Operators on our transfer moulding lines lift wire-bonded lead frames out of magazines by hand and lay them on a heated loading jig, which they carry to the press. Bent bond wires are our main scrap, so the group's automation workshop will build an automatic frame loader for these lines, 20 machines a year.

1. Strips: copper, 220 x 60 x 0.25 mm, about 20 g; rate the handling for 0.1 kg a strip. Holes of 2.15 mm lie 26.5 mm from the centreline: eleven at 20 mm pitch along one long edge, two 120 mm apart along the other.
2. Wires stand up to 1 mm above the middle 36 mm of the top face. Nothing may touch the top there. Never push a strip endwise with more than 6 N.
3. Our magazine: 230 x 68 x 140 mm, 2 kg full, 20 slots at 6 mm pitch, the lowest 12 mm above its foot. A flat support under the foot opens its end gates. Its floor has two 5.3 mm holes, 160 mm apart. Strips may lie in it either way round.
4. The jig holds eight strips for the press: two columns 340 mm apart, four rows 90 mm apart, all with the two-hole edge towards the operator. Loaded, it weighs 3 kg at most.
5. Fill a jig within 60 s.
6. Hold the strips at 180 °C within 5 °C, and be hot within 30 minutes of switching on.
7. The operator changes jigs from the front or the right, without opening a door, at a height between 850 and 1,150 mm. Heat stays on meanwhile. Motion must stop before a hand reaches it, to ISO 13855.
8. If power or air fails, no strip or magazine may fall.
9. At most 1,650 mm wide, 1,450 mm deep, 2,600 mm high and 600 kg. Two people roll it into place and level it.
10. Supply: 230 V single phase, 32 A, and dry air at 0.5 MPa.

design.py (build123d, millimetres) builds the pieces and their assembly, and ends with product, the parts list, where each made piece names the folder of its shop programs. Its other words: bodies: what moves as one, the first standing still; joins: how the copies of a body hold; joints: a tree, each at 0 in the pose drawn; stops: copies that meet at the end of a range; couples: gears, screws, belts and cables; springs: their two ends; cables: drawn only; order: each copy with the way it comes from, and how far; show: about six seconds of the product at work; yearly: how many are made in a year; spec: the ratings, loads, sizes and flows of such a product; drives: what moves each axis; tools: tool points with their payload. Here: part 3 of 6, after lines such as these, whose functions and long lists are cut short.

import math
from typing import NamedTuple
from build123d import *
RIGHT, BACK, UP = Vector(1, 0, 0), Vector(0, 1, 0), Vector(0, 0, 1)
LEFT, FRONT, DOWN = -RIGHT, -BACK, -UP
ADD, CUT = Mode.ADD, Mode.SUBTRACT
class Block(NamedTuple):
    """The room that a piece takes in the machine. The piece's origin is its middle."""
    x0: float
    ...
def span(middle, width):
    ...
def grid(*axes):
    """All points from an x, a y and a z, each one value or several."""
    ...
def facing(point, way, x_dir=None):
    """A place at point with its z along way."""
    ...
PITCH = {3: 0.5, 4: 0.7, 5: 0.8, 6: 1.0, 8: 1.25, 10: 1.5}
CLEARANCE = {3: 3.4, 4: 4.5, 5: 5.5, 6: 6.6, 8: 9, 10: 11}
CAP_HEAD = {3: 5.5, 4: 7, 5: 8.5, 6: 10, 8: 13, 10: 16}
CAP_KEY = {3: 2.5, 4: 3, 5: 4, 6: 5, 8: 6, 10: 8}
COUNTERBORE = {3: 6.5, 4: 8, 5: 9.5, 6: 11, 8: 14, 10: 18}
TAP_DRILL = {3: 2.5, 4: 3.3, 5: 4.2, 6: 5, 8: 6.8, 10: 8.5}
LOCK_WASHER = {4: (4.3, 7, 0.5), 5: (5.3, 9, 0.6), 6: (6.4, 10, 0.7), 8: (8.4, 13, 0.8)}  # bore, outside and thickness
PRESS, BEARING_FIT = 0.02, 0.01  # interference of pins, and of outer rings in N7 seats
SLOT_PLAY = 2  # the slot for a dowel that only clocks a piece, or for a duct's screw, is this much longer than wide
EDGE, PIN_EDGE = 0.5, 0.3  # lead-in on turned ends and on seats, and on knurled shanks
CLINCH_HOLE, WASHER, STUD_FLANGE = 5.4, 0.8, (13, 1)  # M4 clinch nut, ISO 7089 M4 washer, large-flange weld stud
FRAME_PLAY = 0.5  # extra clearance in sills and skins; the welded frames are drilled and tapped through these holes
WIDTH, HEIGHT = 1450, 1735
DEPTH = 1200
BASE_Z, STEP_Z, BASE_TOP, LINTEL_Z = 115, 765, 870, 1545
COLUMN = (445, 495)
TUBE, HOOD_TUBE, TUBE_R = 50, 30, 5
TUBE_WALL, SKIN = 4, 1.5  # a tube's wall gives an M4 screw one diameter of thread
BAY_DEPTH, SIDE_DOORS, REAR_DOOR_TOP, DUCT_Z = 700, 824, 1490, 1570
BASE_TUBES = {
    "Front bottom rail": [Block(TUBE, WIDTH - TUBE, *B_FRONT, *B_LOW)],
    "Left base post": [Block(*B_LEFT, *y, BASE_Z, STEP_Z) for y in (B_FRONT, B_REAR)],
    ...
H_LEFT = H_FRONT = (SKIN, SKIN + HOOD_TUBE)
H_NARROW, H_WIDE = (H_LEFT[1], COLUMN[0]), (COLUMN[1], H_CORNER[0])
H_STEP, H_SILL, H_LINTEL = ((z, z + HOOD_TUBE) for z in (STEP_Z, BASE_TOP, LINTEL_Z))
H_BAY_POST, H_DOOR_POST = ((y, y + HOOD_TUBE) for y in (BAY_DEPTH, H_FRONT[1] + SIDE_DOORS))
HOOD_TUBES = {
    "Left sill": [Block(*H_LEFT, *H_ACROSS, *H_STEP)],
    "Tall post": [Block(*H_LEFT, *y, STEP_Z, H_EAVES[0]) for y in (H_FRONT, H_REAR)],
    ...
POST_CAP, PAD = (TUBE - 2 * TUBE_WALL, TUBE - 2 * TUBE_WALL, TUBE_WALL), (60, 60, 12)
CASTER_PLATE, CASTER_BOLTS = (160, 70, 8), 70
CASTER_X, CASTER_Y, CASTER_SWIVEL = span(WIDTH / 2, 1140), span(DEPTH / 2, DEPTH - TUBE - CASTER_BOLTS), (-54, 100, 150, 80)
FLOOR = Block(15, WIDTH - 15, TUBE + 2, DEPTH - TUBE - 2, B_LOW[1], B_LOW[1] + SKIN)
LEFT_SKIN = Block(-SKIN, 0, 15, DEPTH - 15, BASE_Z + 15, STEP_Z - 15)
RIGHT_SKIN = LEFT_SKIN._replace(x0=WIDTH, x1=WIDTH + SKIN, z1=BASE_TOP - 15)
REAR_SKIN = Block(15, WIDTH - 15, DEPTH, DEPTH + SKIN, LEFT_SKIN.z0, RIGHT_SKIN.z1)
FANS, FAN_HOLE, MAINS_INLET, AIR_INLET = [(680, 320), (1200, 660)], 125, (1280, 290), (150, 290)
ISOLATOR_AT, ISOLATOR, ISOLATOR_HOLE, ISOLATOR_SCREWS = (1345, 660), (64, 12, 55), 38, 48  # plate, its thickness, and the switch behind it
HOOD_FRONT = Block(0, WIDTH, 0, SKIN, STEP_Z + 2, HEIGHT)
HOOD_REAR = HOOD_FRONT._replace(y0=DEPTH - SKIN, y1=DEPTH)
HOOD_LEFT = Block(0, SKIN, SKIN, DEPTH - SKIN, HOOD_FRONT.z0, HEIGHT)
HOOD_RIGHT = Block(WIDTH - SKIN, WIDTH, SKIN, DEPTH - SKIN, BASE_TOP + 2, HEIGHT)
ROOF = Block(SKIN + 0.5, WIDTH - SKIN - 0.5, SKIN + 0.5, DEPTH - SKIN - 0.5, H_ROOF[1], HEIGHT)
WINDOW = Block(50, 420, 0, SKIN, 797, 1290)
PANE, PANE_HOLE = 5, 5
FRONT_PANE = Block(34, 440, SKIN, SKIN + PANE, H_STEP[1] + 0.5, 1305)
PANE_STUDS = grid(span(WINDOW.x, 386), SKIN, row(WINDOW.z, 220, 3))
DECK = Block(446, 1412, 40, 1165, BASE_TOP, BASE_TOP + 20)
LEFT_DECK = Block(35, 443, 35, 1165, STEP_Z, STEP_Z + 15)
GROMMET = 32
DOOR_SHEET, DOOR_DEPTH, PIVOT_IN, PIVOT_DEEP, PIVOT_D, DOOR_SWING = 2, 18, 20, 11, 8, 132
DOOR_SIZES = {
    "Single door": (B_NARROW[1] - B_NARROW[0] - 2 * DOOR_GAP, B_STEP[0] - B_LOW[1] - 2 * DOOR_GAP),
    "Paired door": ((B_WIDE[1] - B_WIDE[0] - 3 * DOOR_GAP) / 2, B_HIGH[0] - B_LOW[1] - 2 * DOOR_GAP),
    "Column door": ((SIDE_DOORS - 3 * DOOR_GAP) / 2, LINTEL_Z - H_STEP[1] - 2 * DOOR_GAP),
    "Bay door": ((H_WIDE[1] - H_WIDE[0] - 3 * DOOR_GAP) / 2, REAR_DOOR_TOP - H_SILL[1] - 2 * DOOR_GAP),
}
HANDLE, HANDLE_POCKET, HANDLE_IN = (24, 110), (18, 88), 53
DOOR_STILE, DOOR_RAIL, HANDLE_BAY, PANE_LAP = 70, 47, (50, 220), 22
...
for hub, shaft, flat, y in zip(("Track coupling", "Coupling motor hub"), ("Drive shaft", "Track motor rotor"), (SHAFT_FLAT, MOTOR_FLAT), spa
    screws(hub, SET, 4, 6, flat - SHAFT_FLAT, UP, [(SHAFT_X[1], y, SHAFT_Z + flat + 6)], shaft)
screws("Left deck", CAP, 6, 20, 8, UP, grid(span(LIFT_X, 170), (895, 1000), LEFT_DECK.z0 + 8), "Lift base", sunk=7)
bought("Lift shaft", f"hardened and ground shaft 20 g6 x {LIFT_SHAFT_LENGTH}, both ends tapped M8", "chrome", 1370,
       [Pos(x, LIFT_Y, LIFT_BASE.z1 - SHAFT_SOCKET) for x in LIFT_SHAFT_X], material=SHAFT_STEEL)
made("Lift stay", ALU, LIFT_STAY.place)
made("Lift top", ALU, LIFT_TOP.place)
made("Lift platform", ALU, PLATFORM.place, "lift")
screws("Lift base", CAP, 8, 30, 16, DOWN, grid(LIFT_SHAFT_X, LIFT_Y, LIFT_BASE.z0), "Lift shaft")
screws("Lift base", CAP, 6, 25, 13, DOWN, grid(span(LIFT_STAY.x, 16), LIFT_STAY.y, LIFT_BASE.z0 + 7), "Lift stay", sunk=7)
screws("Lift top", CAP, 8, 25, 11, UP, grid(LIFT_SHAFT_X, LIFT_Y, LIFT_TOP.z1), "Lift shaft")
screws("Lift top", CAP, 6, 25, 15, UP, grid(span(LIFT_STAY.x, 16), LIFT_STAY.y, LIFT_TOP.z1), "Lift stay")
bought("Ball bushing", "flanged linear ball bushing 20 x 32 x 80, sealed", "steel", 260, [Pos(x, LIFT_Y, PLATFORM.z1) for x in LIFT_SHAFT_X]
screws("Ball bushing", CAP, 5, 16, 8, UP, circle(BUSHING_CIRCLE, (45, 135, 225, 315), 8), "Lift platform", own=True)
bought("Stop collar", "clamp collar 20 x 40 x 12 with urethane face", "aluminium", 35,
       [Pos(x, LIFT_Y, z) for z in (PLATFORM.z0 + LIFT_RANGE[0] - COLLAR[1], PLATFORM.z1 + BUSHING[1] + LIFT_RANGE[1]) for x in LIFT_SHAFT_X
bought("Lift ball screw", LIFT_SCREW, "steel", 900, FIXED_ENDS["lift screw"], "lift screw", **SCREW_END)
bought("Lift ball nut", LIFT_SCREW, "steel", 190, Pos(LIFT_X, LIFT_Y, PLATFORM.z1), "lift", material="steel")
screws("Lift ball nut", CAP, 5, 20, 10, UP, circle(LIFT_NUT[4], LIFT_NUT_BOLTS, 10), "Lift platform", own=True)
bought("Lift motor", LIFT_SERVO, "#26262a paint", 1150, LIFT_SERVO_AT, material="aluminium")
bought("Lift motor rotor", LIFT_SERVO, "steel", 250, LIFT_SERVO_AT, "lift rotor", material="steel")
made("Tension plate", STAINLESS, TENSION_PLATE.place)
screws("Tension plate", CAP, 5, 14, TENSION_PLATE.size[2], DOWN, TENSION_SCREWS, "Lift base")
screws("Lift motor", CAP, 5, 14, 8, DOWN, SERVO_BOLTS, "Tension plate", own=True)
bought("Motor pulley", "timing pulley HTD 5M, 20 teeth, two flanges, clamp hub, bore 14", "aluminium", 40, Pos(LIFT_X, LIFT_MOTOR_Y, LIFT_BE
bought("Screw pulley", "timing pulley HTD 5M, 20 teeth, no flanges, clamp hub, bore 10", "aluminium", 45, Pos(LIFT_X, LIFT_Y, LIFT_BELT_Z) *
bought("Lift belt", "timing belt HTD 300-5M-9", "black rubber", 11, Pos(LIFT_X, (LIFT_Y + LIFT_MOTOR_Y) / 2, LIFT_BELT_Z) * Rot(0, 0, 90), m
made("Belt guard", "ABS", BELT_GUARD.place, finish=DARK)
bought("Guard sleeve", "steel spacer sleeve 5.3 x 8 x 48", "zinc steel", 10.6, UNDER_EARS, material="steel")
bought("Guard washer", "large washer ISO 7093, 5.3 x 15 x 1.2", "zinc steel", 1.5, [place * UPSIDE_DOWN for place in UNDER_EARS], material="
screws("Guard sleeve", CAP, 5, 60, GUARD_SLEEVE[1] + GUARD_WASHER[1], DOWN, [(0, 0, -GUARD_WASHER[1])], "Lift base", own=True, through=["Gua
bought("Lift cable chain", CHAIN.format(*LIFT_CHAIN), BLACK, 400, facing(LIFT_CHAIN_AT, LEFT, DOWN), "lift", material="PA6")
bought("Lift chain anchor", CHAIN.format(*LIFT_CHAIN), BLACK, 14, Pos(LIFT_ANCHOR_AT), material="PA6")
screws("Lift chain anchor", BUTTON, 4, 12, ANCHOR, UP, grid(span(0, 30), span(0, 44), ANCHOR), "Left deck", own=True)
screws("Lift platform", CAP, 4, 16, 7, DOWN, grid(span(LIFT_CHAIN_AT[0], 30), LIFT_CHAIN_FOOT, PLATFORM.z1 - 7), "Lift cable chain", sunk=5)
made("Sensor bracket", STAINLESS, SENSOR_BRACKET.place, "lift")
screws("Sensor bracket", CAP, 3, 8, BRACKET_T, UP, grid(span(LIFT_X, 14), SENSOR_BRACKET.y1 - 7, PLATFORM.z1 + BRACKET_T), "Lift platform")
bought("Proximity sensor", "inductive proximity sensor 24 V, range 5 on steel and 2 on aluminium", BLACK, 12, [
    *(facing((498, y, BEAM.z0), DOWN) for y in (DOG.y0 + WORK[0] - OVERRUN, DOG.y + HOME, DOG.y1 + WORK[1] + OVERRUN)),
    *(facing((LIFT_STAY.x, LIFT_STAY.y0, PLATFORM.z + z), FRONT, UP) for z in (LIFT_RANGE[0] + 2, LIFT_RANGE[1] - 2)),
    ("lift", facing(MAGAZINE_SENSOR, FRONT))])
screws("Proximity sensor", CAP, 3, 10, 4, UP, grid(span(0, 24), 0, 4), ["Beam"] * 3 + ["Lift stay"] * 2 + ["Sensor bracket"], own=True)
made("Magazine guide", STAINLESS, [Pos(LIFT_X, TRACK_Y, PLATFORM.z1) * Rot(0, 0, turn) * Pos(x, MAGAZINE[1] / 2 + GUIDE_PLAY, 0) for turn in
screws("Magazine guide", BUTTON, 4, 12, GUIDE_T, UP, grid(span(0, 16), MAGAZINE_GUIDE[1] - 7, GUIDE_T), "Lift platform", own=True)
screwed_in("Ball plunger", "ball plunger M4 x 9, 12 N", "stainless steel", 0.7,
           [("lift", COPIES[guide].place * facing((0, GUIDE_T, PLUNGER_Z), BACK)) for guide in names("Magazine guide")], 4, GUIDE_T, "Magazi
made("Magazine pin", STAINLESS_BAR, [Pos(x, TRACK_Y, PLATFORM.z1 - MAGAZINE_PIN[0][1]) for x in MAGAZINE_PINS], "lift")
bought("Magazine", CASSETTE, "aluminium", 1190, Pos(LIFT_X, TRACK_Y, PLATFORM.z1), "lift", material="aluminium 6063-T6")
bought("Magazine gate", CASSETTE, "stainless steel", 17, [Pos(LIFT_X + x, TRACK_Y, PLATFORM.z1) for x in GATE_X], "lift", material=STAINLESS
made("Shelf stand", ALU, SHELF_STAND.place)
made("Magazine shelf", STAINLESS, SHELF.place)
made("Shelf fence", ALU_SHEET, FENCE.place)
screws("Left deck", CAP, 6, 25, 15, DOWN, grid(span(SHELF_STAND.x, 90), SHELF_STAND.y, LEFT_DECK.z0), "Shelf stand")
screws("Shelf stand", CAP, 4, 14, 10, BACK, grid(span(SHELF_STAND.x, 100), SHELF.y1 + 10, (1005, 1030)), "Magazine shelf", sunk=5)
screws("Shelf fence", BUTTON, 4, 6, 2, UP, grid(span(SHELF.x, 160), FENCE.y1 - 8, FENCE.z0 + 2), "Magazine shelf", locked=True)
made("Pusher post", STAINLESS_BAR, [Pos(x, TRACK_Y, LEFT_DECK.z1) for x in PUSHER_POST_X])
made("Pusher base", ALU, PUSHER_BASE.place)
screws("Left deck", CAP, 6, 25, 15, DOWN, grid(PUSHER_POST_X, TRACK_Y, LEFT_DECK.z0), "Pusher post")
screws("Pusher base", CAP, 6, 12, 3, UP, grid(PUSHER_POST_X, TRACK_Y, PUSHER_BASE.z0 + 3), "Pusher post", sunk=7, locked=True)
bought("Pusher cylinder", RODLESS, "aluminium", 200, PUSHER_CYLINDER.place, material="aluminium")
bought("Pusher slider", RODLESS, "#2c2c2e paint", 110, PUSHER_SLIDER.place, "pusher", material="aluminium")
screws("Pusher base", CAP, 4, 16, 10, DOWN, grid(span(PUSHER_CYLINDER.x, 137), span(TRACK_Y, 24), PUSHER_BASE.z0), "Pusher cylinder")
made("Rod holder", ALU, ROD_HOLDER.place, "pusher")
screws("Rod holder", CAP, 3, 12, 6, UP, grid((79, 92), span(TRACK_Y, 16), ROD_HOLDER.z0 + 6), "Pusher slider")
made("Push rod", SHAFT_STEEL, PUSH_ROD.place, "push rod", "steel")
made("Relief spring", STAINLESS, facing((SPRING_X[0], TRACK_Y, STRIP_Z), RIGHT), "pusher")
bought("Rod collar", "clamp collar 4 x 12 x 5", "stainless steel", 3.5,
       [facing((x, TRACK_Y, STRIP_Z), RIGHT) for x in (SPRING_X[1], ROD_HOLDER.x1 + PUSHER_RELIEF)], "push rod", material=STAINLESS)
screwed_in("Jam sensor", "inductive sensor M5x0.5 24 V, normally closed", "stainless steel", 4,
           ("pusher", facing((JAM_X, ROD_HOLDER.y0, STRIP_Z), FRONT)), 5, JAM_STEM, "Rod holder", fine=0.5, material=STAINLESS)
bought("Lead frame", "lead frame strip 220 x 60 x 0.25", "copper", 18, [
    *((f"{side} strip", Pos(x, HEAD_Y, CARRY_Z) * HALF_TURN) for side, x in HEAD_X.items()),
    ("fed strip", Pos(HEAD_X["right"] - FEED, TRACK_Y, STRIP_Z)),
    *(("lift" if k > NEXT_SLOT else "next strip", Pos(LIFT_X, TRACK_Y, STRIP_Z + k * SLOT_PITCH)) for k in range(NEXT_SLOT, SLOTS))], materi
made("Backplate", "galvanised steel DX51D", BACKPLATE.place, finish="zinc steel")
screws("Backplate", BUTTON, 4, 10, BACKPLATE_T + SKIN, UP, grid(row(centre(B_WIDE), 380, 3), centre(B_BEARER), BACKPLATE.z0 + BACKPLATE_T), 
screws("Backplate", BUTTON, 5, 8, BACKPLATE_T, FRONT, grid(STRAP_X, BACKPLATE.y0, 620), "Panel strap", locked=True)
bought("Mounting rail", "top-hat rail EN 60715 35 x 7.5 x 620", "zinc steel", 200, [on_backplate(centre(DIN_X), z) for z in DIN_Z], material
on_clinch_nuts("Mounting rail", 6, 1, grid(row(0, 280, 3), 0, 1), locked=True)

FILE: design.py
# All devices in the base have finger-safe terminals (IP20).
for name, what, finish, grams in (
        ("PLC", "PLC 24 V 25 W with three positioning outputs, rail clip", DARK, 650),
        ("IO module", "PLC module 24 V, 32 inputs and 32 outputs, rail clip", DARK, 300),
        ("Safety relay", "programmable safety relay 24 V, 20 inputs and 8 safe outputs, rail clip", "#e8c416 plastic", 300),
        ("Power supply", "power supply 230 V to 24 V 10 A, rail clip", "aluminium", 900),
        ("Signal terminals", "terminal strip 24 V, 40 ways, outgoing feeds fused 2 A, rail clip", "#9a9c9e plastic", 400),
        ("Brake relay", "interface relay 24 V 6 A with surge suppressor, rail clip", "#d5d5d0 plastic", 60),
        ("Solid state relay", "solid-state relay 230 V 15 A with heat sink, 5 A fuse and neutral terminal, rail clip", BLACK, 240),
        ("Contactor", "contactor 230 V 25 A with 24 V coil, rail clip", "#d5d5d0 plastic", 380),
        ("Branch breaker", "circuit breaker 230 V two-pole (20 A heaters, 10 A drives), rail clip", "white plastic", 240),
        ("Power terminals", "terminal strip 230 V 32 A, rail clip", "#9a9c9e plastic", 220),
        ("Main breaker", "circuit and earth-leakage breaker 230 V 32 A 30 mA, rail clip", "white plastic", 350)):
    bought(name, what, finish, grams, [on_backplate(x, DIN_Z[DEVICES[name][3]]) for x in DEVICES[name][4]])
for name, what, finish, grams, size, xs, z in (
        ("Servo drive", "servo drive 230 V 400 W, 8.5 A peak, with safe stop and safe torque off", DARK, 1000, SERVO_DRIVE, SERVO_DRIVE_X, DIN_Z[0]),
        ("Stepper driver", "stepper driver 24 V 2.2 A", BLACK, 200, STEPPER_DRIVER, [STEPPER_DRIVER_X], DIN_Z[0]),
        ("Line filter", "line filter 250 V 30 A", "zinc steel", 600, LINE_FILTER, [LINE_FILTER_X], DIN_Z[1]),
        ("Dump valve", "3/2 solenoid dump valve 24 V 2 W", "#c9cbd0 plastic", 250, VALVE, [DUMP_VALVE_X], AIR_Z),
        ("Pusher valve", "5/2 solenoid valve 24 V 1 W, through supply", "#c9cbd0 plastic", 150, VALVE, [PUSHER_VALVE_X], AIR_Z),
        ("Stopper valve", "5/2 solenoid valve 24 V 1 W", "#c9cbd0 plastic", 150, VALVE, [STOPPER_VALVE_X], AIR_Z)):
    bought(name, what, finish, grams, [on_backplate(x, z) for x in xs])
    on_clinch_nuts(name, 8, 3, grid(0, span(0, size[1] + 12), 3))
screwed_in("Air tee", "push-in run tee M6 for 6 mm tube", BLACK, 9, facing(AIR_TEE_AT, RIGHT, UP), 6, 6, "Dump valve")
bought("Air unit", "air filter-regulator with gauge and pressure switch 24 V", "#c9cbd0 plastic", 450, on_backplate(AIR_UNIT_X, AIR_Z))
on_clinch_nuts("Air unit", 8, 3, grid(span(0, 64), 0, 3))
bought("Earth bar", "earth terminal bar, 18 ways", "brass", 300, on_backplate(*EARTH_BAR_AT) * Rot(0, 0, 90))
on_clinch_nuts("Earth bar", 8, 3, grid(0, span(0, EARTH_BAR[1] + 12), 3))
bought("Earth stud", "large-flange weld stud M5x8", "steel", 2, [], material=S235, threads=[thread(True, 5, PITCH[5], 1.5, 8)])
bought("Earth lug", "earth ring terminal M5, bare, nickel plated", "nickel", 2, [], material="copper")
bought("Toothed washer", "toothed lock washer DIN 6797 A 5.3", "zinc steel", 0.25, [], material="steel")
bought("Earth nut", "ISO4032 M5", None, None, [])
for host, place in EARTH_POINTS.items():  # steel takes a weld stud, masked from the coat; aluminium takes a screw
    stud = COPIES[host].piece not in ("Deck", "Left deck", "Hot plate")
    seat = place * Pos(0, 0, STUD_FLANGE[1] * stud)
    stack(host, seat, ("Earth lug", 0), ("Toothed washer", 1), *[("Earth stud", -STUD_FLANGE[1]), ("Earth nut", 1.6)] * stud)
    if not stud:
        lug, washer = (hosted(host, piece)[0] for piece in ("Earth lug", "Toothed washer"))
        fix(put(standard(BUTTON, 5, 10), seat * Pos(0, 0, 1.6))[0], lug, 5, 10, 1.6, [lug, washer], COPIES[host].piece)
bought("Panel terminals", "terminal strip 24 V, 16 ways", "#9a9c9e plastic", 70, facing(PANEL_TERMINALS_AT, BACK))
screws("Panel terminals", BUTTON, 4, 8, 3, UP, grid(0, span(0, PANEL_TERMINALS[1] + 12), 3), "Wide post", own=True)
for name, duct in DUCTS.items():
    what, body = f"slotted wiring duct {duct.width} x {duct.height} x {duct.length} with cover", COPIES[f"{duct.on}-1"].body
    bought(name, what, GREY, round(duct.length * 0.3), duct.places, body, material="PVC")
    bought(f"{name} cover", what, GREY, round(duct.length * 0.1), duct.places, body, material="PVC")
    if duct.on == "Backplate":
        on_clinch_nuts(name, 6, 2, grid(duct.screws, 0, 2), slot=True)
    else:
        screws(name, BUTTON, 4, 8, 2, UP, grid(duct.screws, 0, 2), duct.on, own=True, slot=True)


# ================================================================ features

STANDING = (Align.CENTER, Align.CENTER, Align.MIN)
HANGING = (Align.CENTER, Align.CENTER, Align.MAX)


def about(room):
    """Inside it, features are given by their places in the machine, for the piece that fills this room."""
    return Locations(room.place.inverse())


def block(x0, x1, y0, y1, z0, z1, mode=ADD):
    room = Block(x0, x1, y0, y1, z0, z1)
    with Locations(room.place):
        Box(*room.size, mode=mode)


def rods(d, points, way, length, mode=ADD):
    with Locations(*(facing(p, way) for p in points)):
        Cylinder(d / 2, length, align=STANDING, mode=mode)


def seats(d, points, way, depth):
    """Fitting bores with a lead-in."""
    rods(d, points, way, depth, CUT)
    with Locations(*(facing(p, way) for p in points)):
        Cone(d / 2 + EDGE, d / 2, EDGE, align=STANDING, mode=CUT)


def prism(sketch, places, length, mode=ADD):
    """Extrudes a sketch along the z of each place."""
    solid = extrude(sketch, length, dir=UP, mode=Mode.PRIVATE)
    with Locations(*places):
        add(solid, mode=mode)


def rounded(width, height, radius):
    with BuildSketch() as sketch:
        RectangleRounded(width, height, radius)
    return sketch.sketch


def oblong(length, width):
    with BuildSketch() as sketch:
        SlotOverall(length, width)
    return sketch.sketch


def hexagon(flats):
    with BuildSketch() as sketch:
        RegularPolygon(flats / 2, 6, major_radius=False)
    return sketch.sketch


def outline(points, radius=0):
    if sum(a[0] * b[1] - a[1] * b[0] for a, b in zip(points, [*points[1:], points[0]])) < 0:
        points = points[::-1]
    with BuildSketch() as sketch:
        Polygon(*points, align=None)
        if radius:
            fillet(sketch.vertices(), radius)
    return sketch.sketch


def folded(points, t):
    """The section of a sheet with bends of inside radius t. The metal lies left of the line through the points."""
    line = [Vector(*p) for p in points]
    normals = [UP.cross((b - a).normalized()) for a, b in zip(line, line[1:])]
    shifts = [normals[0], *((a + b) / (1 + a.dot(b)) for a, b in zip(normals, normals[1:])), normals[-1]]
    other = [p + n * t for p, n in zip(line, shifts)]
    with BuildSketch() as sketch:
        Polygon(*line, *other[::-1], align=None)
        for k in range(1, len(line) - 1):
            turns_left = normals[k - 1].cross(normals[k]).Z > 0
            for corner, outside in ((line[k], turns_left), (other[k], not turns_left)):
                fillet(sketch.vertices().sort_by_distance(corner)[0], 2 * t if outside else t)
    return sketch.sketch


def turned_profile(steps, edge=EDGE, tip=None):
    """(radius, z) along a turned piece of (diameter, length) steps, chamfered at both ends. tip: the diameter and length of a cone at its top."""
    points, z = [], 0
    for d, length in steps:
        points += [(d / 2, z), (d / 2, z + length)]
        z += length
    first, last = points[0][0], points[-1][0]
    point, cone = tip or (2 * (last - edge), edge)
    return [(first - edge, 0), (first, edge), *points[1:-1], (last, z - cone), (point / 2, z)] if edge else points


def turned(steps, bore=0, z=0, edge=EDGE, tip=None):
    points = [(r, h + z) for r, h in turned_profile(steps, edge, tip)]
    revolve(Plane.XZ * outline([(bore / 2, z), *points, (bore / 2, points[-1][1])]), Axis.Z)


def holes_of(piece):
    """Each fixing that enters a piece: its seat in the piece's coordinates, and whether the piece takes its thread."""
    found = {}
    for f in FIXINGS:
        for copy in (*f.through, f.into):
            if COPIES[copy].piece == piece:
                seat = Plane(COPIES[copy].place.inverse() * COPIES[f.copy].place)
                found[tuple(round(v, 2) for v in (*seat.origin, *seat.z_dir))] = (f, seat, copy == f.into)
    return list(found.values())


def screw_holes(builder, piece):
    """Clearance holes, counterbores, dowel holes, slots and tapped holes. A tapped hole that would leave only a skin goes through."""
    cutters = []
    for f, seat, takes in holes_of(piece):
        if f.slot and not takes:
            steps, width = [], f.d if f.pin else CLEARANCE[f.d]
            cutters.append(extrude(seat * oblong(width + SLOT_PLAY, width), -f.grip, mode=Mode.PRIVATE))
        elif f.pin:
            steps = [(f.d - PRESS, f.grip, f.length + 2)] if takes else [(f.d, 0, f.grip)]
        elif takes:
            tapped = math.ceil(2 * (f.length + 1.6 * PITCH[f.d])) / 2
            drilled = tapped + math.ceil(4 * PITCH[f.d]) / 2
            depths = [-seat.to_local_coords(p).Z for p, _ in builder.part.find_intersection_points(Axis(seat.origin, -seat.z_dir))]
            far = min(z for z in depths if z > f.grip + 1.2)
            if "bought" in PIECES[piece]:
                steps = [(f.d, f.grip, tapped)]
            elif far < drilled + 0.3 * f.d + 1:
                steps = [(f.d, f.grip, far + 1)]
            else:
                steps = [(f.d, f.grip, tapped), (TAP_DRILL[f.d], tapped, drilled)]
        else:
            face = LOCK_WASHER[f.d][2] if f.washer else 0
            steps = [(CLEARANCE[f.d] + f.play, face, f.grip)] + [(COUNTERBORE[f.d] + f.play, face - f.sunk, face)] * bool(f.sunk)
        cutters += [Solid.make_cylinder(d / 2, end - start, seat.offset(-end)) for d, start, end in steps]
    if cutters:
        add(cutters, mode=CUT)


def plate(piece, size):
    """A plain plate or bar with its screw holes."""
    with BuildPart() as part:
        Box(*size)
        screw_holes(part, piece)
    return part.part


def round_piece(piece, steps, bore=0, edge=EDGE):
    with BuildPart() as part:
        turned(steps, bore, edge=edge)
        screw_holes(part, piece)
    return part.part


def pointed_pin(steps, tip):
    """A locating pin: its first step is the shank."""
    with BuildPart() as part:
        turned(steps, edge=PIN_EDGE, tip=tip)
    return part.part


# ================================================================ cabinet

def tube_sizes(piece):
    """The axis (0, 1, 2) that a frame tube runs along, its length, and its section along the next two axes."""
    size = (BASE_TUBES | HOOD_TUBES)[piece][0].size
    k = size.index(max(size))
    return k, size[k], size[(k + 1) % 3], size[(k + 2) % 3]


def frame_tube(piece):
    k, length, width, height = tube_sizes(piece)
    with BuildPart() as part:
        with BuildSketch((Plane.YZ, Plane.ZX, Plane.XY)[k]):
            RectangleRounded(width, height, TUBE_R)
            RectangleRounded(width - 2 * TUBE_WALL, height - 2 * TUBE_WALL, TUBE_R - TUBE_WALL, mode=CUT)
        extrude(amount=length / 2, both=True)
        screw_holes(part, piece)
    return part.part


def make_front_bottom_rail():
    return frame_tube("Front bottom rail")


def make_left_base_post():
    return frame_tube("Left base post")


def make_right_base_post():
    return frame_tube("Right base post")


def make_side_bottom_rail():
    return frame_tube("Side bottom rail")


def make_rear_bottom_rail():
    return frame_tube("Rear bottom rail")


def make_middle_base_post():
    return frame_tube("Middle base post")


def make_cross_rail():
    return frame_tube("Cross rail")


def make_floor_bearer():
    return frame_tube("Floor bearer")


def make_front_step_rail():
    return frame_tube("Front step rail")


def make_rear_step_rail():
    return frame_tube("Rear step rail")


def make_left_top_rail():
    return frame_tube("Left top rail")


def make_front_deck_rail():
    return frame_tube("Front deck rail")


def make_rear_deck_rail():
    return frame_tube("Rear deck rail")


def make_right_top_rail():
    return frame_tube("Right top rail")


def make_deck_bearer():
    return frame_tube("Deck bearer")


def make_left_sill():
    return frame_tube("Left sill")


def make_tall_post():
    return frame_tube("Tall post")


def make_window_sill():
    return frame_tube("Window sill")


def make_column_rear_sill():
    return frame_tube("Column rear sill")


def make_column_rear_lintel():
    return frame_tube("Column rear lintel")


def make_wide_post():
    return frame_tube("Wide post")


def make_bay_rear_sill():
    return frame_tube("Bay rear sill")


def make_right_sill():
    return frame_tube("Right sill")


def make_bay_post():
    return frame_tube("Bay post")


def make_door_post():
    return frame_tube("Door post")


def make_bay_rear_lintel():
    return frame_tube("Bay rear lintel")


def make_duct_rail():
    return frame_tube("Duct rail")


def make_left_lintel():
    return frame_tube("Left lintel")


def make_right_lintel():
    return frame_tube("Right lintel")


def make_corner_stub():
    return frame_tube("Corner stub")


def make_front_lintel():
    return frame_tube("Front lintel")


def make_roof_rail():
    return frame_tube("Roof rail")


def make_roof_bearer():
    return frame_tube("Roof bearer")


def make_post_cap(piece="Post cap"):
    with BuildPart() as part:
        extrude(rounded(*POST_CAP[:2], 2), POST_CAP[2] / 2, both=True)
        screw_holes(part, piece)
    return part.part


def make_corner_cap():
    return make_post_cap("Corner cap")


def make_deck_pad():
    return plate("Deck pad", PAD)


def make_caster_plate():
    return plate("Caster plate", CASTER_PLATE)


def make_panel_strap():
    return plate("Panel strap", STRAP)


def make_floor_sheet():
    with BuildPart() as part:
        Box(*FLOOR.size)
        with about(FLOOR):
            over_casters = grid([x for middle in CASTER_X for x in span(middle, CASTER_BOLTS)], span(DEPTH / 2, CASTER_Y[1] - CASTER_Y[0] - CASTER_BOLTS), FLOOR.z0)
            rods(COUNTERBORE[8], over_casters, UP, SKIN, CUT)  # way for the casters' inner screws
        screw_holes(part, "Floor sheet")
    return part.part


def make_left_skin():
    return plate("Left skin", LEFT_SKIN.size)


def make_right_skin():
    return plate("Right skin", RIGHT_SKIN.size)


def make_rear_skin():
    b, step = REAR_SKIN, COLUMN[0] + 15
    with BuildPart() as part:
        with about(b):
            corners = [(b.x0, b.z0), (b.x1, b.z0), (b.x1, b.z1), (step, b.z1), (step, LEFT_SKIN.z1), (b.x0, LEFT_SKIN.z1)]
            prism(outline(corners, 3), [facing((0, b.y1, 0), FRONT)], SKIN)
            prism(rounded(FAN_HOLE, FAN_HOLE, 3), [facing((x, b.y1, z), FRONT) for x, z in FANS], SKIN, CUT)
            for (x, z), d in ((MAINS_INLET, 52), (ISOLATOR_AT, ISOLATOR_HOLE), (AIR_INLET, 16.5)):
                rods(d, [(x, b.y1, z)], FRONT, SKIN, CUT)
        screw_holes(part, "Rear skin")
    return part.part


def make_hood_front():
    b, low = HOOD_FRONT, HOOD_RIGHT.z0
    with BuildPart() as part, about(b):
        corners = [(0, b.z0), (COLUMN[0] - 2, b.z0), (COLUMN[0] - 2, low), (COLUMN[1], low), (COLUMN[1], LINTEL_Z), (WIDTH, LINTEL_Z), (WIDTH, HEIGHT), (0, HEIGHT)]
        prism(outline(corners), [facing((0, b.y1, 0), FRONT)], SKIN)
        for opening, rim in ((WINDOW, 0), (OPERATOR_PANEL, 14), (CONTROLLER_PANEL, 14)):
            prism(rounded(opening.size[0] - 2 * rim, opening.size[2] - 2 * rim, 2), [facing((opening.x, b.y1, opening.z), FRONT)], SKIN, CUT)
        rods(CLINCH_HOLE, [COPIES[nut].place.position for nut in hosted("Hood front-1", "Clinch nut")], FRONT, SKIN, CUT)
        rods(4, PANE_STUDS, FRONT, SKIN, CUT)
        rods(CLEARANCE[4] + FRAME_PLAY, [Vector(CORNER_SCREWS[1]) + BACK * SKIN], BACK, SKIN, CUT)  # for the corner guard's upper screw
    return part.part


def make_hood_rear():
    b, low = HOOD_REAR, HOOD_RIGHT.z0
    with BuildPart() as part, about(b):
        corners = [(0, b.z0), (COLUMN[0] - 2, b.z0), (COLUMN[0] - 2, H_STEP[1] - 5), (H_NARROW[0] - 5, H_STEP[1] - 5), (H_NARROW[0] - 5, LINTEL_Z + 5),
                   (COLUMN[0] + 5, LINTEL_Z + 5), (COLUMN[0] + 5, low), (WIDTH, low), (WIDTH, HEIGHT), (0, HEIGHT)]
        prism(outline(corners), [facing((0, b.y1, 0), FRONT)], SKIN)
        block(H_WIDE[0] - 5, H_WIDE[1] + 5, b.y0, b.y1, H_SILL[1] - 5, REAR_DOOR_TOP + 5, CUT)
    return part.part


def make_hood_left():
    with BuildPart() as part, about(HOOD_LEFT):
        block(*HOOD_LEFT)
        block(0, SKIN, H_FRONT[1] - 5, H_DOOR_POST[0] + 5, H_STEP[1] - 5, LINTEL_Z + 5, CUT)
    return part.part


def make_hood_right():
    with BuildPart() as part, about(HOOD_RIGHT):
        block(*HOOD_RIGHT)
        block(*HOOD_RIGHT._replace(y1=BAY_DEPTH, z1=LINTEL_Z), CUT)
    return part.part


def make_roof():
    with BuildPart() as part:
        Box(*ROOF.size)
        with about(ROOF):
            rods(16, [(*TOWER_AT, ROOF.z0)], UP, SKIN, CUT)
        screw_holes(part, "Roof")
    return part.part


def make_front_pane():
    with BuildPart() as part, about(FRONT_PANE):
        block(*FRONT_PANE)
        rods(PANE_HOLE, PANE_STUDS, BACK, PANE, CUT)
    return part.part


def make_deck():
    with BuildPart() as part:
        extrude(rounded(*DECK.size[:2], 5), DECK.size[2] / 2, both=True)
        with about(DECK):
            rods(GROMMET, [p for p in GROMMETS.values() if p[2] == DECK.z1], DOWN, DECK.size[2], CUT)
        screw_holes(part, "Deck")
    return part.part


def make_left_deck():
    b = LEFT_DECK
    with BuildPart() as part:
        extrude(rounded(*b.size[:2], 5), b.size[2] / 2, both=True)
        with about(b):
            rods(GROMMET, [p for p in GROMMETS.values() if p[2] == b.z1], DOWN, b.size[2], CUT)
            prism(rounded(*LIFT_WINDOW.size[:2], 10), [Pos(LIFT_WINDOW.x, LIFT_WINDOW.y, b.z0)], b.size[2], CUT)
            prism(rounded(LIFT_CHAIN[0] + 10, LIFT_CHAIN[1] + 10, 7), [Pos(*LIFT_ANCHOR_AT[:2], b.z0)], b.size[2], CUT)
        screw_holes(part, "Left deck")
    return part.part


def door_window(kind, lap):
    """The opening of a glazed door, which leaves a bay round the handle; with a lap, its pane."""
    width, height = DOOR_SIZES[kind]
    x, z = width / 2 - DOOR_STILE + lap, height / 2 - DOOR_RAIL + lap
    bay_x, bay_z = x - HANDLE_BAY[0], HANDLE_BAY[1] / 2 - lap
    return outline([(-x, -z), (x, -z), (x, -bay_z), (bay_x, -bay_z), (bay_x, bay_z), (x, bay_z), (x, z), (-x, z)], 6 if lap else 20)


def door_pan(kind, glazed=False):
    (width, height), t = DOOR_SIZES[kind], DOOR_SHEET
    with BuildPart() as part:
        for plane, across, along in ((Plane.XY, width, height), (Plane.ZY, height, width)):
            section = folded([(-across / 2, DOOR_DEPTH), (-across / 2, 0), (across / 2, 0), (across / 2, DOOR_DEPTH)], t)
            extrude(plane * section, along / 2 - 2 * t, both=True)
        rods(PIVOT_D, [(PIVOT_IN - width / 2, PIVOT_DEEP, -height / 2)], UP, height, CUT)
        prism(rounded(*HANDLE_POCKET, 3), [facing((width / 2 - HANDLE_IN - (HANDLE[0] + HANDLE_POCKET[0]) / 2, t, 0), FRONT)], t, CUT)
        if glazed:
            prism(door_window(kind, 0), [facing((0, t, 0), FRONT)], t, CUT)
            rods(4, door_studs(kind), BACK, t, CUT)
        screw_holes(part, kind)
    return part.part


def make_single_door():
    return door_pan("Single door")


def make_paired_door():
    return door_pan("Paired door")


def make_column_door():
    return door_pan("Column door", glazed=True)


def make_bay_door():
    return door_pan("Bay door", glazed=True)


def door_pane(kind):
    with BuildPart() as part:
        prism(door_window(kind, PANE_LAP), [facing((0, PANE, 0), FRONT)], PANE)
        rods(PANE_HOLE, door_studs(kind), BACK, PANE, CUT)
    return part.part


def make_column_pane():
    return door_pane("Column door")


def make_bay_pane():
    return door_pane("Bay door")


def make_pivot_bush():
    return round_piece("Pivot bush", PIVOT_BUSH, edge=0.3)


def make_pivot_sleeve():
    return round_piece("Pivot sleeve", PIVOT_SLEEVE, edge=0.3)


def make_operator_panel():
    b = OPERATOR_PANEL
    with BuildPart() as part:
        extrude(Plane.XZ * rounded(b.size[0], b.size[2], 3), b.size[1] / 2, both=True)
        with about(b):
            block(*span(SCREEN_AT[0], SCREEN_CASE[0] + 1), b.y0, b.y1, *span(SCREEN_AT[1], SCREEN_CASE[1] + 1), CUT)
            block(*span(ROCKER_X, 12.9), b.y0, b.y1, *span(BUTTON_Z, 19.2), CUT)
            rods(BUTTON_HOLE + 0.3, grid([SELECTOR_X, *BUTTON_X, STOP_X], b.y0, BUTTON_Z), BACK, b.size[1], CUT)  # IEC 60947-5-1 22 mm holes
        screw_holes(part, "Operator panel")
    return part.part


def make_controller_panel():
    b = CONTROLLER_PANEL
    with BuildPart() as part:
        extrude(Plane.XZ * rounded(b.size[0], b.size[2], 3), b.size[1] / 2, both=True)
        with about(b):
            for x, (_, hole) in zip(CONTROLLER_X, [SMALL_CONTROLLER] + [CONTROLLER] * 4):  # IEC 61554 45 mm cut-outs
                block(*span(x, hole), b.y0, b.y1, *span(CONTROLLER_Z, hole), CUT)
        screw_holes(part, "Controller panel")
    return part.part


def make_backplate():
    b = BACKPLATE
    with BuildPart() as part:
        with about(b):
            prism(folded([(b.y0, b.z1), (b.y0, b.z0), (b.y1, b.z0)], BACKPLATE_T), [facing((b.x0, 0, 0), RIGHT)], b.size[0])
            rods(CLINCH_HOLE, [COPIES[nut].place.position for nut in hosted("Backplate-1", "Clinch nut")], FRONT, BACKPLATE_T, CUT)
        screw_holes(part, "Backplate")
    return part.part


def make_curtain_bracket():
    with BuildPart() as part:
        extrude(Plane.XZ * folded([(0, CURTAIN - 2), (0, 0), (CURTAIN_FOOT, 0)], 2), 13, both=True)
        screw_holes(part, "Curtain bracket")
    return part.part


def make_post_filler():
    b = POST_FILLER
    with BuildPart() as part:
        with about(b):
            prism(folded([(b.x0, b.y1), (b.x0, b.y0), (b.x1, b.y0)], SKIN), [Pos(0, 0, b.z0)], b.size[2])
        screw_holes(part, "Post filler")
    return part.part


def make_corner_guard():
    b = CORNER_GUARD
    with BuildPart() as part:
        with about(b):
            prism(folded([(b.x1 - SKIN, b.y1), (b.x1 - SKIN, 0), (b.x0, 0)], SKIN), [Pos(0, 0, b.z0)], b.size[2])
        screw_holes(part, "Corner guard")
    return part.part


# ================================================================ carriage axis

def make_upright_foot():
    with BuildPart() as part:
        Box(*FOOT.size)
        chamfer(part.edges().filter_by(Axis.Z), 3)
        screw_holes(part, "Upright foot")
    return part.part


def make_upright():
    b = UPRIGHT
    with BuildPart() as part:
        Box(*b.size)
        with about(b):
            block(BEAM.x0, b.x1, b.y0, b.y1, BEAM.z0, b.z1, CUT)  # the beam sits on this shoulder
        screw_holes(part, "Upright")
    return part.part


def make_beam():
    with BuildPart() as part:
        Box(*BEAM.size)
        with about(BEAM):
            block(AXIS_X, BEAM.x1, BEAM.y0, BEAM.y1, RAIL_Z[0] - RAIL / 2, RAIL_Z[1] + RAIL / 2 + 0.5, CUT)  # the lower rail lies against the shoulder
            block(*TROUGH, CUT)
        screw_holes(part, "Beam")
    return part.part


def make_motor_plate():
    b = MOTOR_PLATE
    with BuildPart() as part:
        Box(*b.size)
        fillet(part.edges().filter_by(Axis.Y).group_by(Axis.X)[-1], 20)
        with about(b):
            seats(SERVO_PILOT, [(AXIS_X, b.y0, AXIS_Z)], BACK, b.size[1])
        screw_holes(part, "Motor plate")
    return part.part


def make_end_plate():
    b = END_PLATE
    with BuildPart() as part:
        Box(*b.size)
        fillet(part.edges().filter_by(Axis.Y).group_by(Axis.X)[-1], 20)
        with about(b):
            seats(FLOATING[1] - BEARING_FIT, [(AXIS_X, b.y0, AXIS_Z)], BACK, FLOATING[2] + 0.2)
            rods(FLOATING[1] - 4, [(AXIS_X, b.y0, AXIS_Z)], BACK, b.size[1], CUT)
        screw_holes(part, "End plate")
    return part.part


def make_bearing_block():
    b = BEARING_BLOCK
    with BuildPart() as part:
        Box(*b.size)
        with about(b):
            seats(THRUST[1], [(AXIS_X, b.y0, AXIS_Z)], BACK, 2 * THRUST[2] - CAP_NIP)
            rods(SHOULDER_BORE, [(AXIS_X, b.y0, AXIS_Z)], BACK, b.size[1], CUT)
        screw_holes(part, "Bearing block")
    return part.part


def make_bearing_cap():
    with BuildPart() as part:
        extrude(rounded(*BEARING_CAP[:2], 4), BEARING_CAP[2] / 2, both=True)
        Hole(SHOULDER_BORE / 2)
        screw_holes(part, "Bearing cap")
    return part.part


def make_nut_housing():
    b = NUT_HOUSING
    with BuildPart() as part:
        Box(*b.size)
        with about(b):
            seats(CARRIAGE_NUT[1], [(AXIS_X, b.y1, AXIS_Z)], FRONT, b.size[1])
        screw_holes(part, "Nut housing")
    return part.part


def make_motor_cover():
    width, depth, height = MOTOR_COVER.size
    with BuildPart() as part:
        extrude(Plane.XZ * rounded(width, height, 22), depth / 2, both=True)
        chamfer(part.edges().group_by(Axis.Y)[0], 2)
        prism(rounded(width - 2 * COVER_WALL, height - 2 * COVER_WALL, 22 - COVER_WALL), [facing((0, depth / 2, 0), FRONT)], depth - COVER_WALL, CUT)
        # Open toward the column and round the cables, so that it comes off to the right
        block(-width / 2, 22 - width / 2, COVER_WALL - depth / 2, depth / 2, *span(0, height), CUT)
        block(-width / 2, AXIS_X + 12 - MOTOR_COVER.x, 14 - depth / 2, depth / 2, -height / 2, COVER_WALL - height / 2, CUT)
        screw_holes(part, "Motor cover")
    return part.part


def make_carriage_plate():
    b, (run, rise) = CARRIAGE, CARRIAGE_RELIEF
    with BuildPart() as part:
        with about(b):
            prism(outline([(b.y0, b.z0 + rise), (b.y0 + run, b.z0), (b.y1, b.z0), (b.y1, b.z1), (b.y0, b.z1)]), [facing((b.x0, 0, 0), RIGHT)], b.size[0])
        screw_holes(part, "Carriage plate")
    return part.part


def make_arm_plate():
    return plate("Arm plate", ARM.size)

def make_arm_rib():
    b = RIB
    with BuildPart() as part:
        with about(b):
            corners = [(b.x0, b.y0), (b.x1, b.y0), (b.x1, b.y0 + RIB_TIP), (b.x0 + 30, b.y1), (b.x0, b.y1)]
            prism(outline(corners), [Pos(0, 0, b.z0)], b.size[2])
            window = [(b.x0 + 40, b.y0 + 36), (b.x0 + 290, b.y0 + 36), (b.x0 + 290, b.y0 + 66), (b.x0 + 40, b.y1 - 18)]
            prism(outline(window, 10), [Pos(0, 0, b.z0)], b.size[2], CUT)
        screw_holes(part, "Arm rib")
    return part.part


def make_sensor_dog():
    return plate("Sensor dog", DOG.size)


def make_chain_tray():
    width, length, height = TRAY.size
    with BuildPart() as part:
        section = folded([(-width / 2, height / 2), (-width / 2, -height / 2), (width / 2, -height / 2), (width / 2, height / 2)], SKIN)
        extrude(Plane.XZ * section, length / 2, both=True)
        screw_holes(part, "Chain tray")
    return part.part


def make_chain_bracket():
    b = CHAIN_BRACKET
    with BuildPart() as part:
        with about(b):
            section = folded([(b.x0, b.z1 - BRACKET_T), (CARRIAGE.x0, b.z1 - BRACKET_T), (CARRIAGE.x0, b.z0), (b.x1, b.z0)], BRACKET_T)
            prism(section, [facing((0, b.y1, 0), FRONT)], b.size[1])
        screw_holes(part, "Chain bracket")
    return part.part


# ================================================================ heads

def make_tool_hub():
    with BuildPart() as part:
        turned(HUB, ROTARY_SHAFT)
        rods(CROSS_PIN[0] - PRESS, [(-HUB[1][0], 0, HUB_SET_SCREW)], RIGHT, 2 * HUB[1][0], CUT)
        screw_holes(part, "Tool hub")
    return part.part


def make_top_plate():
    with BuildPart() as part:
        Box(*TOP_PLATE, align=STANDING)
        chamfer(part.edges().filter_by(Axis.Z), 2)
        seats(ROTARY_SHAFT, [(0, 0, TOP_PLATE[2])], DOWN, TOP_PLATE[2])
        seats(TOOL_POST[0][0], grid(*TOOL_POSTS, 0), UP, POST_SOCKET)
        screw_holes(part, "Top plate")
    return part.part


def make_tool_post():
    return round_piece("Tool post", TOOL_POST)


def make_tool_plate():
    length, width, height = TOOL_PLATE
    with BuildPart() as part:
        Box(length, width, height + TOOL_LAND[1], align=STANDING)
        block(*span(0, length - 2 * TOOL_LAND[0]), *span(0, width), height, height + TOOL_LAND[1], CUT)
        rods(GUIDE_PIN[0] + 0.1, grid(GUIDE_X, -width / 2, GUIDE_Z - TOOL_PLATE_Z), BACK, width, CUT)
        seats(TOOL_POST[0][0], grid(*TOOL_POSTS, height), DOWN, POST_SOCKET)
        screw_holes(part, "Tool plate")
    return part.part


def make_backing_pad():
    with BuildPart() as part:
        extrude(rounded(*BACKING_PAD[:2], 3), BACKING_PAD[2])
        rods(PIN_SEAT, PILOTS, UP, BACKING_PAD[2], CUT)
        screw_holes(part, "Backing pad")
    return part.part


def make_pilot_pin():
    return pointed_pin(PILOT_PIN, PIN_TIP)


def make_jaw_arm():
    b = JAW_ARM
    with BuildPart() as part:
        Box(*b.size)
        with about(b):
            block(b.x0, b.x1, b.y0 + 5, b.y1, b.z0 + 5, b.z1, CUT)
        screw_holes(part, "Jaw arm")
    return part.part


def make_finger_bar():
    b = FINGER_BAR
    with BuildPart() as part:
        Box(*b.size)
        with about(b):
            for x in FINGER_X:  # slots keep the fingers upright
                block(*span(x, FINGER_W + 0.3), b.y1 - FINGER_T, b.y1, b.z0, b.z1, CUT)
            rods(GUIDE_PIN[0] - PRESS, grid(GUIDE_X, b.y0, GUIDE_Z), BACK, b.size[1], CUT)
        screw_holes(part, "Finger bar")
    return part.part


def make_finger():
    with BuildPart() as part:
        section = folded([(-HOOK, -FINGER_T), (0, -FINGER_T), (0, FINGER_BAR.z1 - CARRY_Z)], FINGER_T)
        extrude(Plane.YZ * section, FINGER_W / 2, both=True)
        screw_holes(part, "Finger")
    return part.part


# ================================================================ hot plate and jig

def make_table_post():
    return round_piece("Table post", TABLE_POST)


def make_sensor_post():
    return round_piece("Sensor post", SENSOR_POST)


def radial_places(z):
    return [facing((x, y, z), UP, (x - HOT_PLATE.x, y - HOT_PLATE.y, 0)) for x, y in TABLE_POSTS]


def make_hot_plate():
    b, (near, far) = HOT_PLATE, span(JIG.y, GRIP_NOTCH[1])
    end = [(b.x1, b.y0), (b.x1, near), (b.x1 - GRIP_NOTCH[0], near), (b.x1 - GRIP_NOTCH[0], far), (b.x1, far), (b.x1, b.y1)]
    with BuildPart() as part:
        with about(b):
            prism(outline(end + [(2 * b.x - x, y) for x, y in end[::-1]], 7), [Pos(0, 0, b.z0)], b.size[2])
            prism(oblong(*SPRING_POCKET), radial_places(b.z), b.size[2], CUT)
            prism(oblong(*GROWTH_SLOT), radial_places(b.z0), b.size[2], CUT)
            rods(5, grid(TEST_WELLS, b.y0, b.z), BACK, 10, CUT)  # wells for a test probe
            rods(LOCATOR_SEAT, grid(LOCATOR_X, JIG.y, b.z1), DOWN, b.size[2], CUT)
        screw_holes(part, "Hot plate")
    return part.part


def make_heater_block():
    with BuildPart() as part:
        Box(*HEATER_BLOCK)
        mouth = FRONT * HEATER_BLOCK[1] / 2
        seats(HEATER[0], [mouth], BACK, HEATER_BORE)
        rods(KNOCK_OUT, [mouth], BACK, HEATER_BLOCK[1], CUT)
        with Locations(facing(mouth + BACK * HEATER_BORE, BACK)):
            Cone(HEATER[0] / 2, 0, DRILL_POINT, align=STANDING, mode=CUT)
        screw_holes(part, "Heater block")
    return part.part


def make_heater_tab():
    with BuildPart() as part:
        prism(rounded(*HEATER_TAB[:2], 3), [Pos(6, 0, -SKIN)], SKIN)
        Hole(3.5)  # way for the leads
        screw_holes(part, "Heater tab")
    return part.part


def make_jig_locator():
    return pointed_pin(LOCATOR, LOCATOR_TIP)


def make_jig_pin():
    return pointed_pin(JIG_PIN, PIN_TIP)


def make_loading_jig():
    with BuildSketch() as nest:
        Rectangle(*JIG_WINDOW)
        with Locations(*grid(FINGER_X, 0, 0)):
            Rectangle(*FINGER_NOTCH)
        fillet(nest.vertices(), 4)
    t = JIG.size[2]
    with BuildPart() as part:
        extrude(rounded(*JIG.size[:2], 12), t / 2, both=True)
        with about(JIG):
            prism(nest.sketch, [Pos(p) for p in NESTS], t, CUT)
            rods(PIN_SEAT, [Vector(p) + hole for p in NESTS for hole in JIG_PINS], UP, t, CUT)
            rods(LOCATOR[1][0] + 0.1, [(LOCATOR_X[0], JIG.y, JIG.z0)], UP, t, CUT)
            prism(oblong(12, LOCATOR[1][0] + 0.1), [Pos(LOCATOR_X[1], JIG.y, JIG.z0)], t, CUT)  # a cold jig fits the hot plate
        screw_holes(part, "Loading jig")
    return part.part


# ================================================================ track

def make_track_stand():
    return plate("Track stand", TRACK_STAND.size)


def make_strip_stand():
    return plate("Strip stand", STRIP_STAND.size)


def make_track_rail():
    b, wall, (run, flare) = TRACK_RAIL, TRACK_Y - TRACK_GAUGE / 2, TRACK_FLARE
    rebate = [(b.x0, wall - flare), (b.x0 + run, wall), (b.x1 - run, wall), (b.x1, wall - flare), (b.x1, b.y1), (b.x0, b.y1)]
    with BuildPart() as part:
        Box(*b.size)
        with about(b):
            prism(outline(rebate), [Pos(0, 0, STRIP_Z - 0.4)], b.size[2], CUT)  # the wall guides the strip, and the belts carry it
            for x in (head + finger for head in HEAD_X.values() for finger in FINGER_X):
                block(*span(x, FINGER_NOTCH[0]), b.y0, b.y1, STRIP_Z - 4, b.z1, CUT)
            seats(TRACK_BEARING[1] - BEARING_FIT, grid(SHAFT_X, b.y1, SHAFT_Z), FRONT, TRACK_BEARING[2])
            rods(13, grid(SHAFT_X, b.y1, SHAFT_Z), FRONT, b.size[1], CUT)
        screw_holes(part, "Track rail")
    return part.part


def make_belt_bed():
    b = BELT_BED
    with BuildPart() as part:
        Box(*b.size)
        with about(b):
            block(b.x0, b.x1, b.y0, b.y1 - BELT[0], STRIP_Z - 4, b.z1, CUT)  # room for hooks and pilots
        screw_holes(part, "Belt bed")
    return part.part


def track_shaft(steps, coupled=False):
    with BuildPart() as part:
        turned(steps, edge=0.3)
        block(-5, 5, -6, -SHAFT_FLAT, *span(TRACK_Y - TRACK_RAIL.y0, 40), CUT)  # flat for the pulleys' set screws
        if coupled:
            block(-5, 5, -6, -SHAFT_FLAT, steps[0][1] - OLDHAM_HUB, steps[0][1], CUT)
    return part.part


def make_idler_shaft():
    return track_shaft(IDLER_SHAFT)


def make_drive_shaft():
    return track_shaft(DRIVE_SHAFT, coupled=True)


def make_track_pulley():
    return round_piece("Track pulley", PULLEY, PULLEY_BORE, edge=0.3)


def make_end_stop():
    b = END_STOP
    with BuildPart() as part:
        with about(b):
            block(*b._replace(z0=TRACK_RAIL.z1))
            block(b.x0, b.x1, *span(TRACK_Y, 30), b.z0, b.z1)  # tongue between the belts
        screw_holes(part, "End stop")
    return part.part


def make_stopper_blade():
    b = STOPPER_BLADE
    with BuildPart() as part:
        with about(b):
            prism(folded([(b.x0, b.z1), (b.x0, b.z0), (b.x1, b.z0)], STOPPER_T), [facing((0, b.y1, 0), FRONT)], b.size[1])
        screw_holes(part, "Stopper blade")
    return part.part


def make_pinch_block():
    return plate("Pinch block", PINCH_BLOCK.size)


def make_stepper_bracket():
    b = STEPPER_BRACKET
    with BuildPart() as part:
        with about(b):
            prism(folded([(b.y0, b.z1), (b.y0, b.z0), (b.y1, b.z0)], 3), [facing((b.x0, 0, 0), RIGHT)], b.size[0])
            rods(STEPPER_PILOT + 0.3, [(b.x, b.y0, SHAFT_Z)], BACK, 3, CUT)
        screw_holes(part, "Stepper bracket")
    return part.part


# ================================================================ magazine lift and pusher

def make_lift_base():
    b = LIFT_BASE
    x, y = b.x0 + 20, LIFT_ANCHOR_AT[1] - 20  # a corner is left free for the cable chain
    with BuildPart() as part:
        with about(b):
            prism(outline([(b.x0, b.y0), (b.x1, b.y0), (b.x1, b.y1), (x, b.y1), (x, y), (b.x0, y)], 8), [Pos(0, 0, b.z0)], b.size[2])
            seats(THRUST[1], [(LIFT_X, LIFT_Y, b.z0)], UP, 2 * THRUST[2] - CAP_NIP)
            rods(SHOULDER_BORE, [(LIFT_X, LIFT_Y, b.z0)], UP, b.size[2], CUT)
            seats(LIFT_SHAFT, grid(LIFT_SHAFT_X, LIFT_Y, b.z1), DOWN, SHAFT_SOCKET)
            prism(rounded(SERVO_FLANGE + 5, SERVO_FLANGE + 5 + 2 * TAKE_UP, 7), [Pos(LIFT_X, LIFT_MOTOR_Y, b.z0)], b.size[2], CUT)
        screw_holes(part, "Lift base")
    return part.part


def make_tension_plate():
    b = TENSION_PLATE
    with BuildPart() as part:
        extrude(rounded(*b.size[:2], 5), b.size[2] / 2, both=True)
        Hole(SERVO_PILOT / 2 + 0.15)
        screw_holes(part, "Tension plate")
        with about(b):
            prism(oblong(CLEARANCE[5] + 2 * TAKE_UP, CLEARANCE[5]), [facing(p, UP, BACK) for p in TENSION_SCREWS], b.size[2], CUT)
    return part.part


def make_belt_guard():
    width, length, height = BELT_GUARD.size
    with BuildPart() as part:
        with BuildSketch() as plan:
            Rectangle(width, length)
            Rectangle(GUARD_EARS + 16, 16)
            fillet(plan.vertices(), 6)
        extrude(amount=height / 2, both=True)
        prism(rounded(width - 2 * COVER_WALL, length - 2 * COVER_WALL, 3), [Pos(0, 0, COVER_WALL - height / 2)], height, CUT)
        with about(BELT_GUARD):  # way for the motor's plate and the tips of its screws
            block(*TENSION_PLATE._replace(y0=TENSION_PLATE.y0 - TAKE_UP - 1, z0=TENSION_PLATE.z0 - 2), CUT)
        rods(GUARD_SLEEVE[0] + 0.4, grid(span(0, GUARD_EARS), 0, -height / 2), UP, height, CUT)
    return part.part


def make_lift_top():
    b = LIFT_TOP
    with BuildPart() as part:
        extrude(rounded(*b.size[:2], 2), b.size[2] / 2, both=True)
        with about(b):
            seats(FLOATING[1] - BEARING_FIT, [(LIFT_X, LIFT_Y, b.z0)], UP, FLOATING[2] + 0.2)
            rods(FLOATING[1] - 4, [(LIFT_X, LIFT_Y, b.z0)], UP, b.size[2], CUT)
            seats(LIFT_SHAFT, grid(LIFT_SHAFT_X, LIFT_Y, b.z0), UP, SHAFT_SOCKET)
        screw_holes(part, "Lift top")
    return part.part


def make_lift_stay():
    return plate("Lift stay", LIFT_STAY.size)


def make_lift_platform():
    b = PLATFORM
    left, waist = 2 * LIFT_X - b.x1, 885
    with BuildPart() as part:
        with about(b):
            prism(outline([(left, b.y0), (b.x1, b.y0), (b.x1, b.y1), (b.x0, b.y1), (b.x0, waist), (left, waist)], 8), [Pos(0, 0, b.z0)], b.size[2])
            seats(BUSHING[0], grid(LIFT_SHAFT_X, LIFT_Y, b.z1), DOWN, b.size[2])
            seats(LIFT_NUT[1], [(LIFT_X, LIFT_Y, b.z1)], DOWN, b.size[2])
            rods(LOCATOR_SEAT, grid(MAGAZINE_PINS, TRACK_Y, b.z0), UP, b.size[2], CUT)
        screw_holes(part, "Lift platform")
    return part.part


def make_sensor_bracket():
    b = SENSOR_BRACKET
    with BuildPart() as part:
        with about(b):
            prism(folded([(b.y0, b.z1), (b.y0, b.z0), (b.y1, b.z0)], BRACKET_T), [facing((b.x0, 0, 0), RIGHT)], b.size[0])
        screw_holes(part, "Sensor bracket")
    return part.part


def make_magazine_pin():
    return pointed_pin(MAGAZINE_PIN, MAGAZINE_PIN_TIP)


def make_magazine_guide():
    (width, foot, height), (run, angle) = MAGAZINE_GUIDE, GUIDE_FLARE
    lip = (run * math.sin(math.radians(angle)), height + run * math.cos(math.radians(angle)))
    with BuildPart() as part:
        extrude(Plane.YZ * folded([lip, (0, height), (0, 0), (foot, 0)], GUIDE_T), width / 2, both=True)
        screw_holes(part, "Magazine guide")
    return part.part


def make_shelf_stand():
    b = SHELF_STAND
    with BuildPart() as part:
        Box(*b.size)
        prism(oblong(100, 12), [facing((0, b.size[1] / 2, 5), FRONT, UP)], b.size[1], CUT)  # sight slot just below the track level
        with about(b):
            rods(CLEARANCE[4], grid(span(b.x, 80), b.y0, (915, 955)), BACK, b.size[1], CUT)
        screw_holes(part, "Shelf stand")
    return part.part


def make_magazine_shelf():
    width, depth, height = SHELF.size
    with BuildPart() as part:
        section = folded([(depth / 2, -height / 2), (depth / 2, height / 2), (-depth / 2, height / 2), (-depth / 2, -height / 2)], SHELF_T)
        extrude(Plane.YZ * section, width / 2, both=True)
        screw_holes(part, "Magazine shelf")
    return part.part


def make_shelf_fence():
    width, depth, height = FENCE.size
    with BuildPart() as part:
        extrude(Plane.YZ * folded([(-depth / 2, height / 2), (-depth / 2, -height / 2), (depth / 2, -height / 2)], 2), width / 2, both=True)
        chamfer(part.edges().filter_by(Axis.Y).group_by(Axis.Z)[-1], 6)
        screw_holes(part, "Shelf fence")
    return part.part


def make_pusher_post():
    return round_piece("Pusher post", PUSHER_POST)


def make_pusher_base():
    return plate("Pusher base", PUSHER_BASE.size)


def make_rod_holder():
    b = ROD_HOLDER
    with BuildPart() as part:
        Box(*b.size)
        with about(b):
            block(*HOLDER_GAP, b.y0, b.y1, b.z0 + 6, b.z1, CUT)
            rods(10, [(JAM_X, TRACK_Y, b.z0)], UP, b.size[2], CUT)  # free zone round the sensor's face
            rods(PUSH_ROD.size[1] + 0.1, [(b.x1, TRACK_Y, STRIP_Z)], LEFT, b.size[0], CUT)
        screw_holes(part, "Rod holder")
    return part.part


def make_push_rod():
    with BuildPart() as part:
        Cylinder(PUSH_ROD.size[1] / 2, PUSH_ROD.size[0], rotation=(0, 90, 0))
    return part.part


def make_relief_spring():
    with BuildPart() as part:
        turned([(SPRING["outer"], SPRING["fitted_length"])], SPRING["outer"] - 2 * SPRING["wire"], edge=0)
    return part.part


# ================================================================ bought: fasteners and bearings

def make_cap_screw(d, length):
    with BuildPart() as part:
        turned([(d, length), (CAP_HEAD[d], d)], z=-length, edge=0)
        prism(hexagon(CAP_KEY[d]), [Pos(0, 0, 0.45 * d)], d, CUT)
    return part.part


def make_button_screw(d, length):
    with BuildPart() as part:
        with BuildSketch(Plane.XZ):
            with BuildLine():
                Polyline((0.4 * d, 0.55 * d), (0, 0.55 * d), (0, -length), (d / 2, -length), (d / 2, 0), (0.95 * d, 0), (0.95 * d, 0.08 * d))
                RadiusArc((0.95 * d, 0.08 * d), (0.4 * d, 0.55 * d), -1.2 * d)
            make_face()
        revolve(axis=Axis.Z)
        prism(hexagon((d + 1) / 2), [Pos(0, 0, 0.2 * d)], d, CUT)
    return part.part


def make_set_screw(d, length):
    with BuildPart() as part:
        turned([(d, length)], z=-length, edge=0.3)
        prism(hexagon(d / 2), [Pos(0, 0, -d / 2)], d, CUT)
    return part.part


def make_dowel(d, length):
    with BuildPart() as part:
        turned([(d, length)], edge=d / 10)
    return part.part


def make_nut(d, flats, height, insert=0):
    with BuildPart() as part:
        extrude(hexagon(flats), height)
        if insert:
            rods(flats - 0.7, [(0, 0, height)], UP, insert)
        Hole(d / 2)
    return part.part


def make_ring(steps, bore=0, z=0, edge=0):
    """Any plain round bought part."""
    with BuildPart() as part:
        turned(steps, bore, z, edge)
    return part.part


def ball_race(bore, outside, width, play=0, mode=ADD):
    with Locations((0, 0, width / 2)):
        Torus((bore + outside) / 4, 0.15 * (outside - bore) + play, mode=mode)


def make_bearing_inner(bore, outside, width):
    with BuildPart() as part:
        turned([(bore + 0.32 * (outside - bore), width)], bore, edge=0)
        ball_race(bore, outside, width, 0.04, CUT)
    return part.part


def make_bearing_outer(bore, outside, width):
    with BuildPart() as part:
        turned([(outside, width)], bore + 0.32 * (outside - bore) + 0.1, edge=0)
        rods(outside - 0.3 * (outside - bore), grid(0, 0, (0, width - 0.3)), UP, 0.3, CUT)  # shields
        ball_race(bore, outside, width)
    return part.part


def make_lock_nut():
    with BuildPart() as part:
        turned([(17, 6)], edge=0)
        prism(hexagon(19), [Pos(0, 0, 6)], LOCK_NUT - 6)
        Hole(THRUST[0] / 2)
    return part.part


def make_cover_spacer():
    with BuildPart() as part:
        extrude(hexagon(8), MOTOR_COVER.size[1] - COVER_WALL)
        Cylinder(2, 8, align=HANGING)
        screw_holes(part, "Cover spacer")
    return part.part


# ================================================================ bought: guides and drives

def make_guide_rail():
    with BuildPart() as part:
        Box(RAIL_LENGTH, RAIL, RAIL, align=STANDING)
        with Locations(*grid(0, span(0, RAIL), 9)):
            Box(RAIL_LENGTH, 4, 4, mode=CUT)  # ball tracks
        screw_holes(part, "Guide rail")
    return part.part
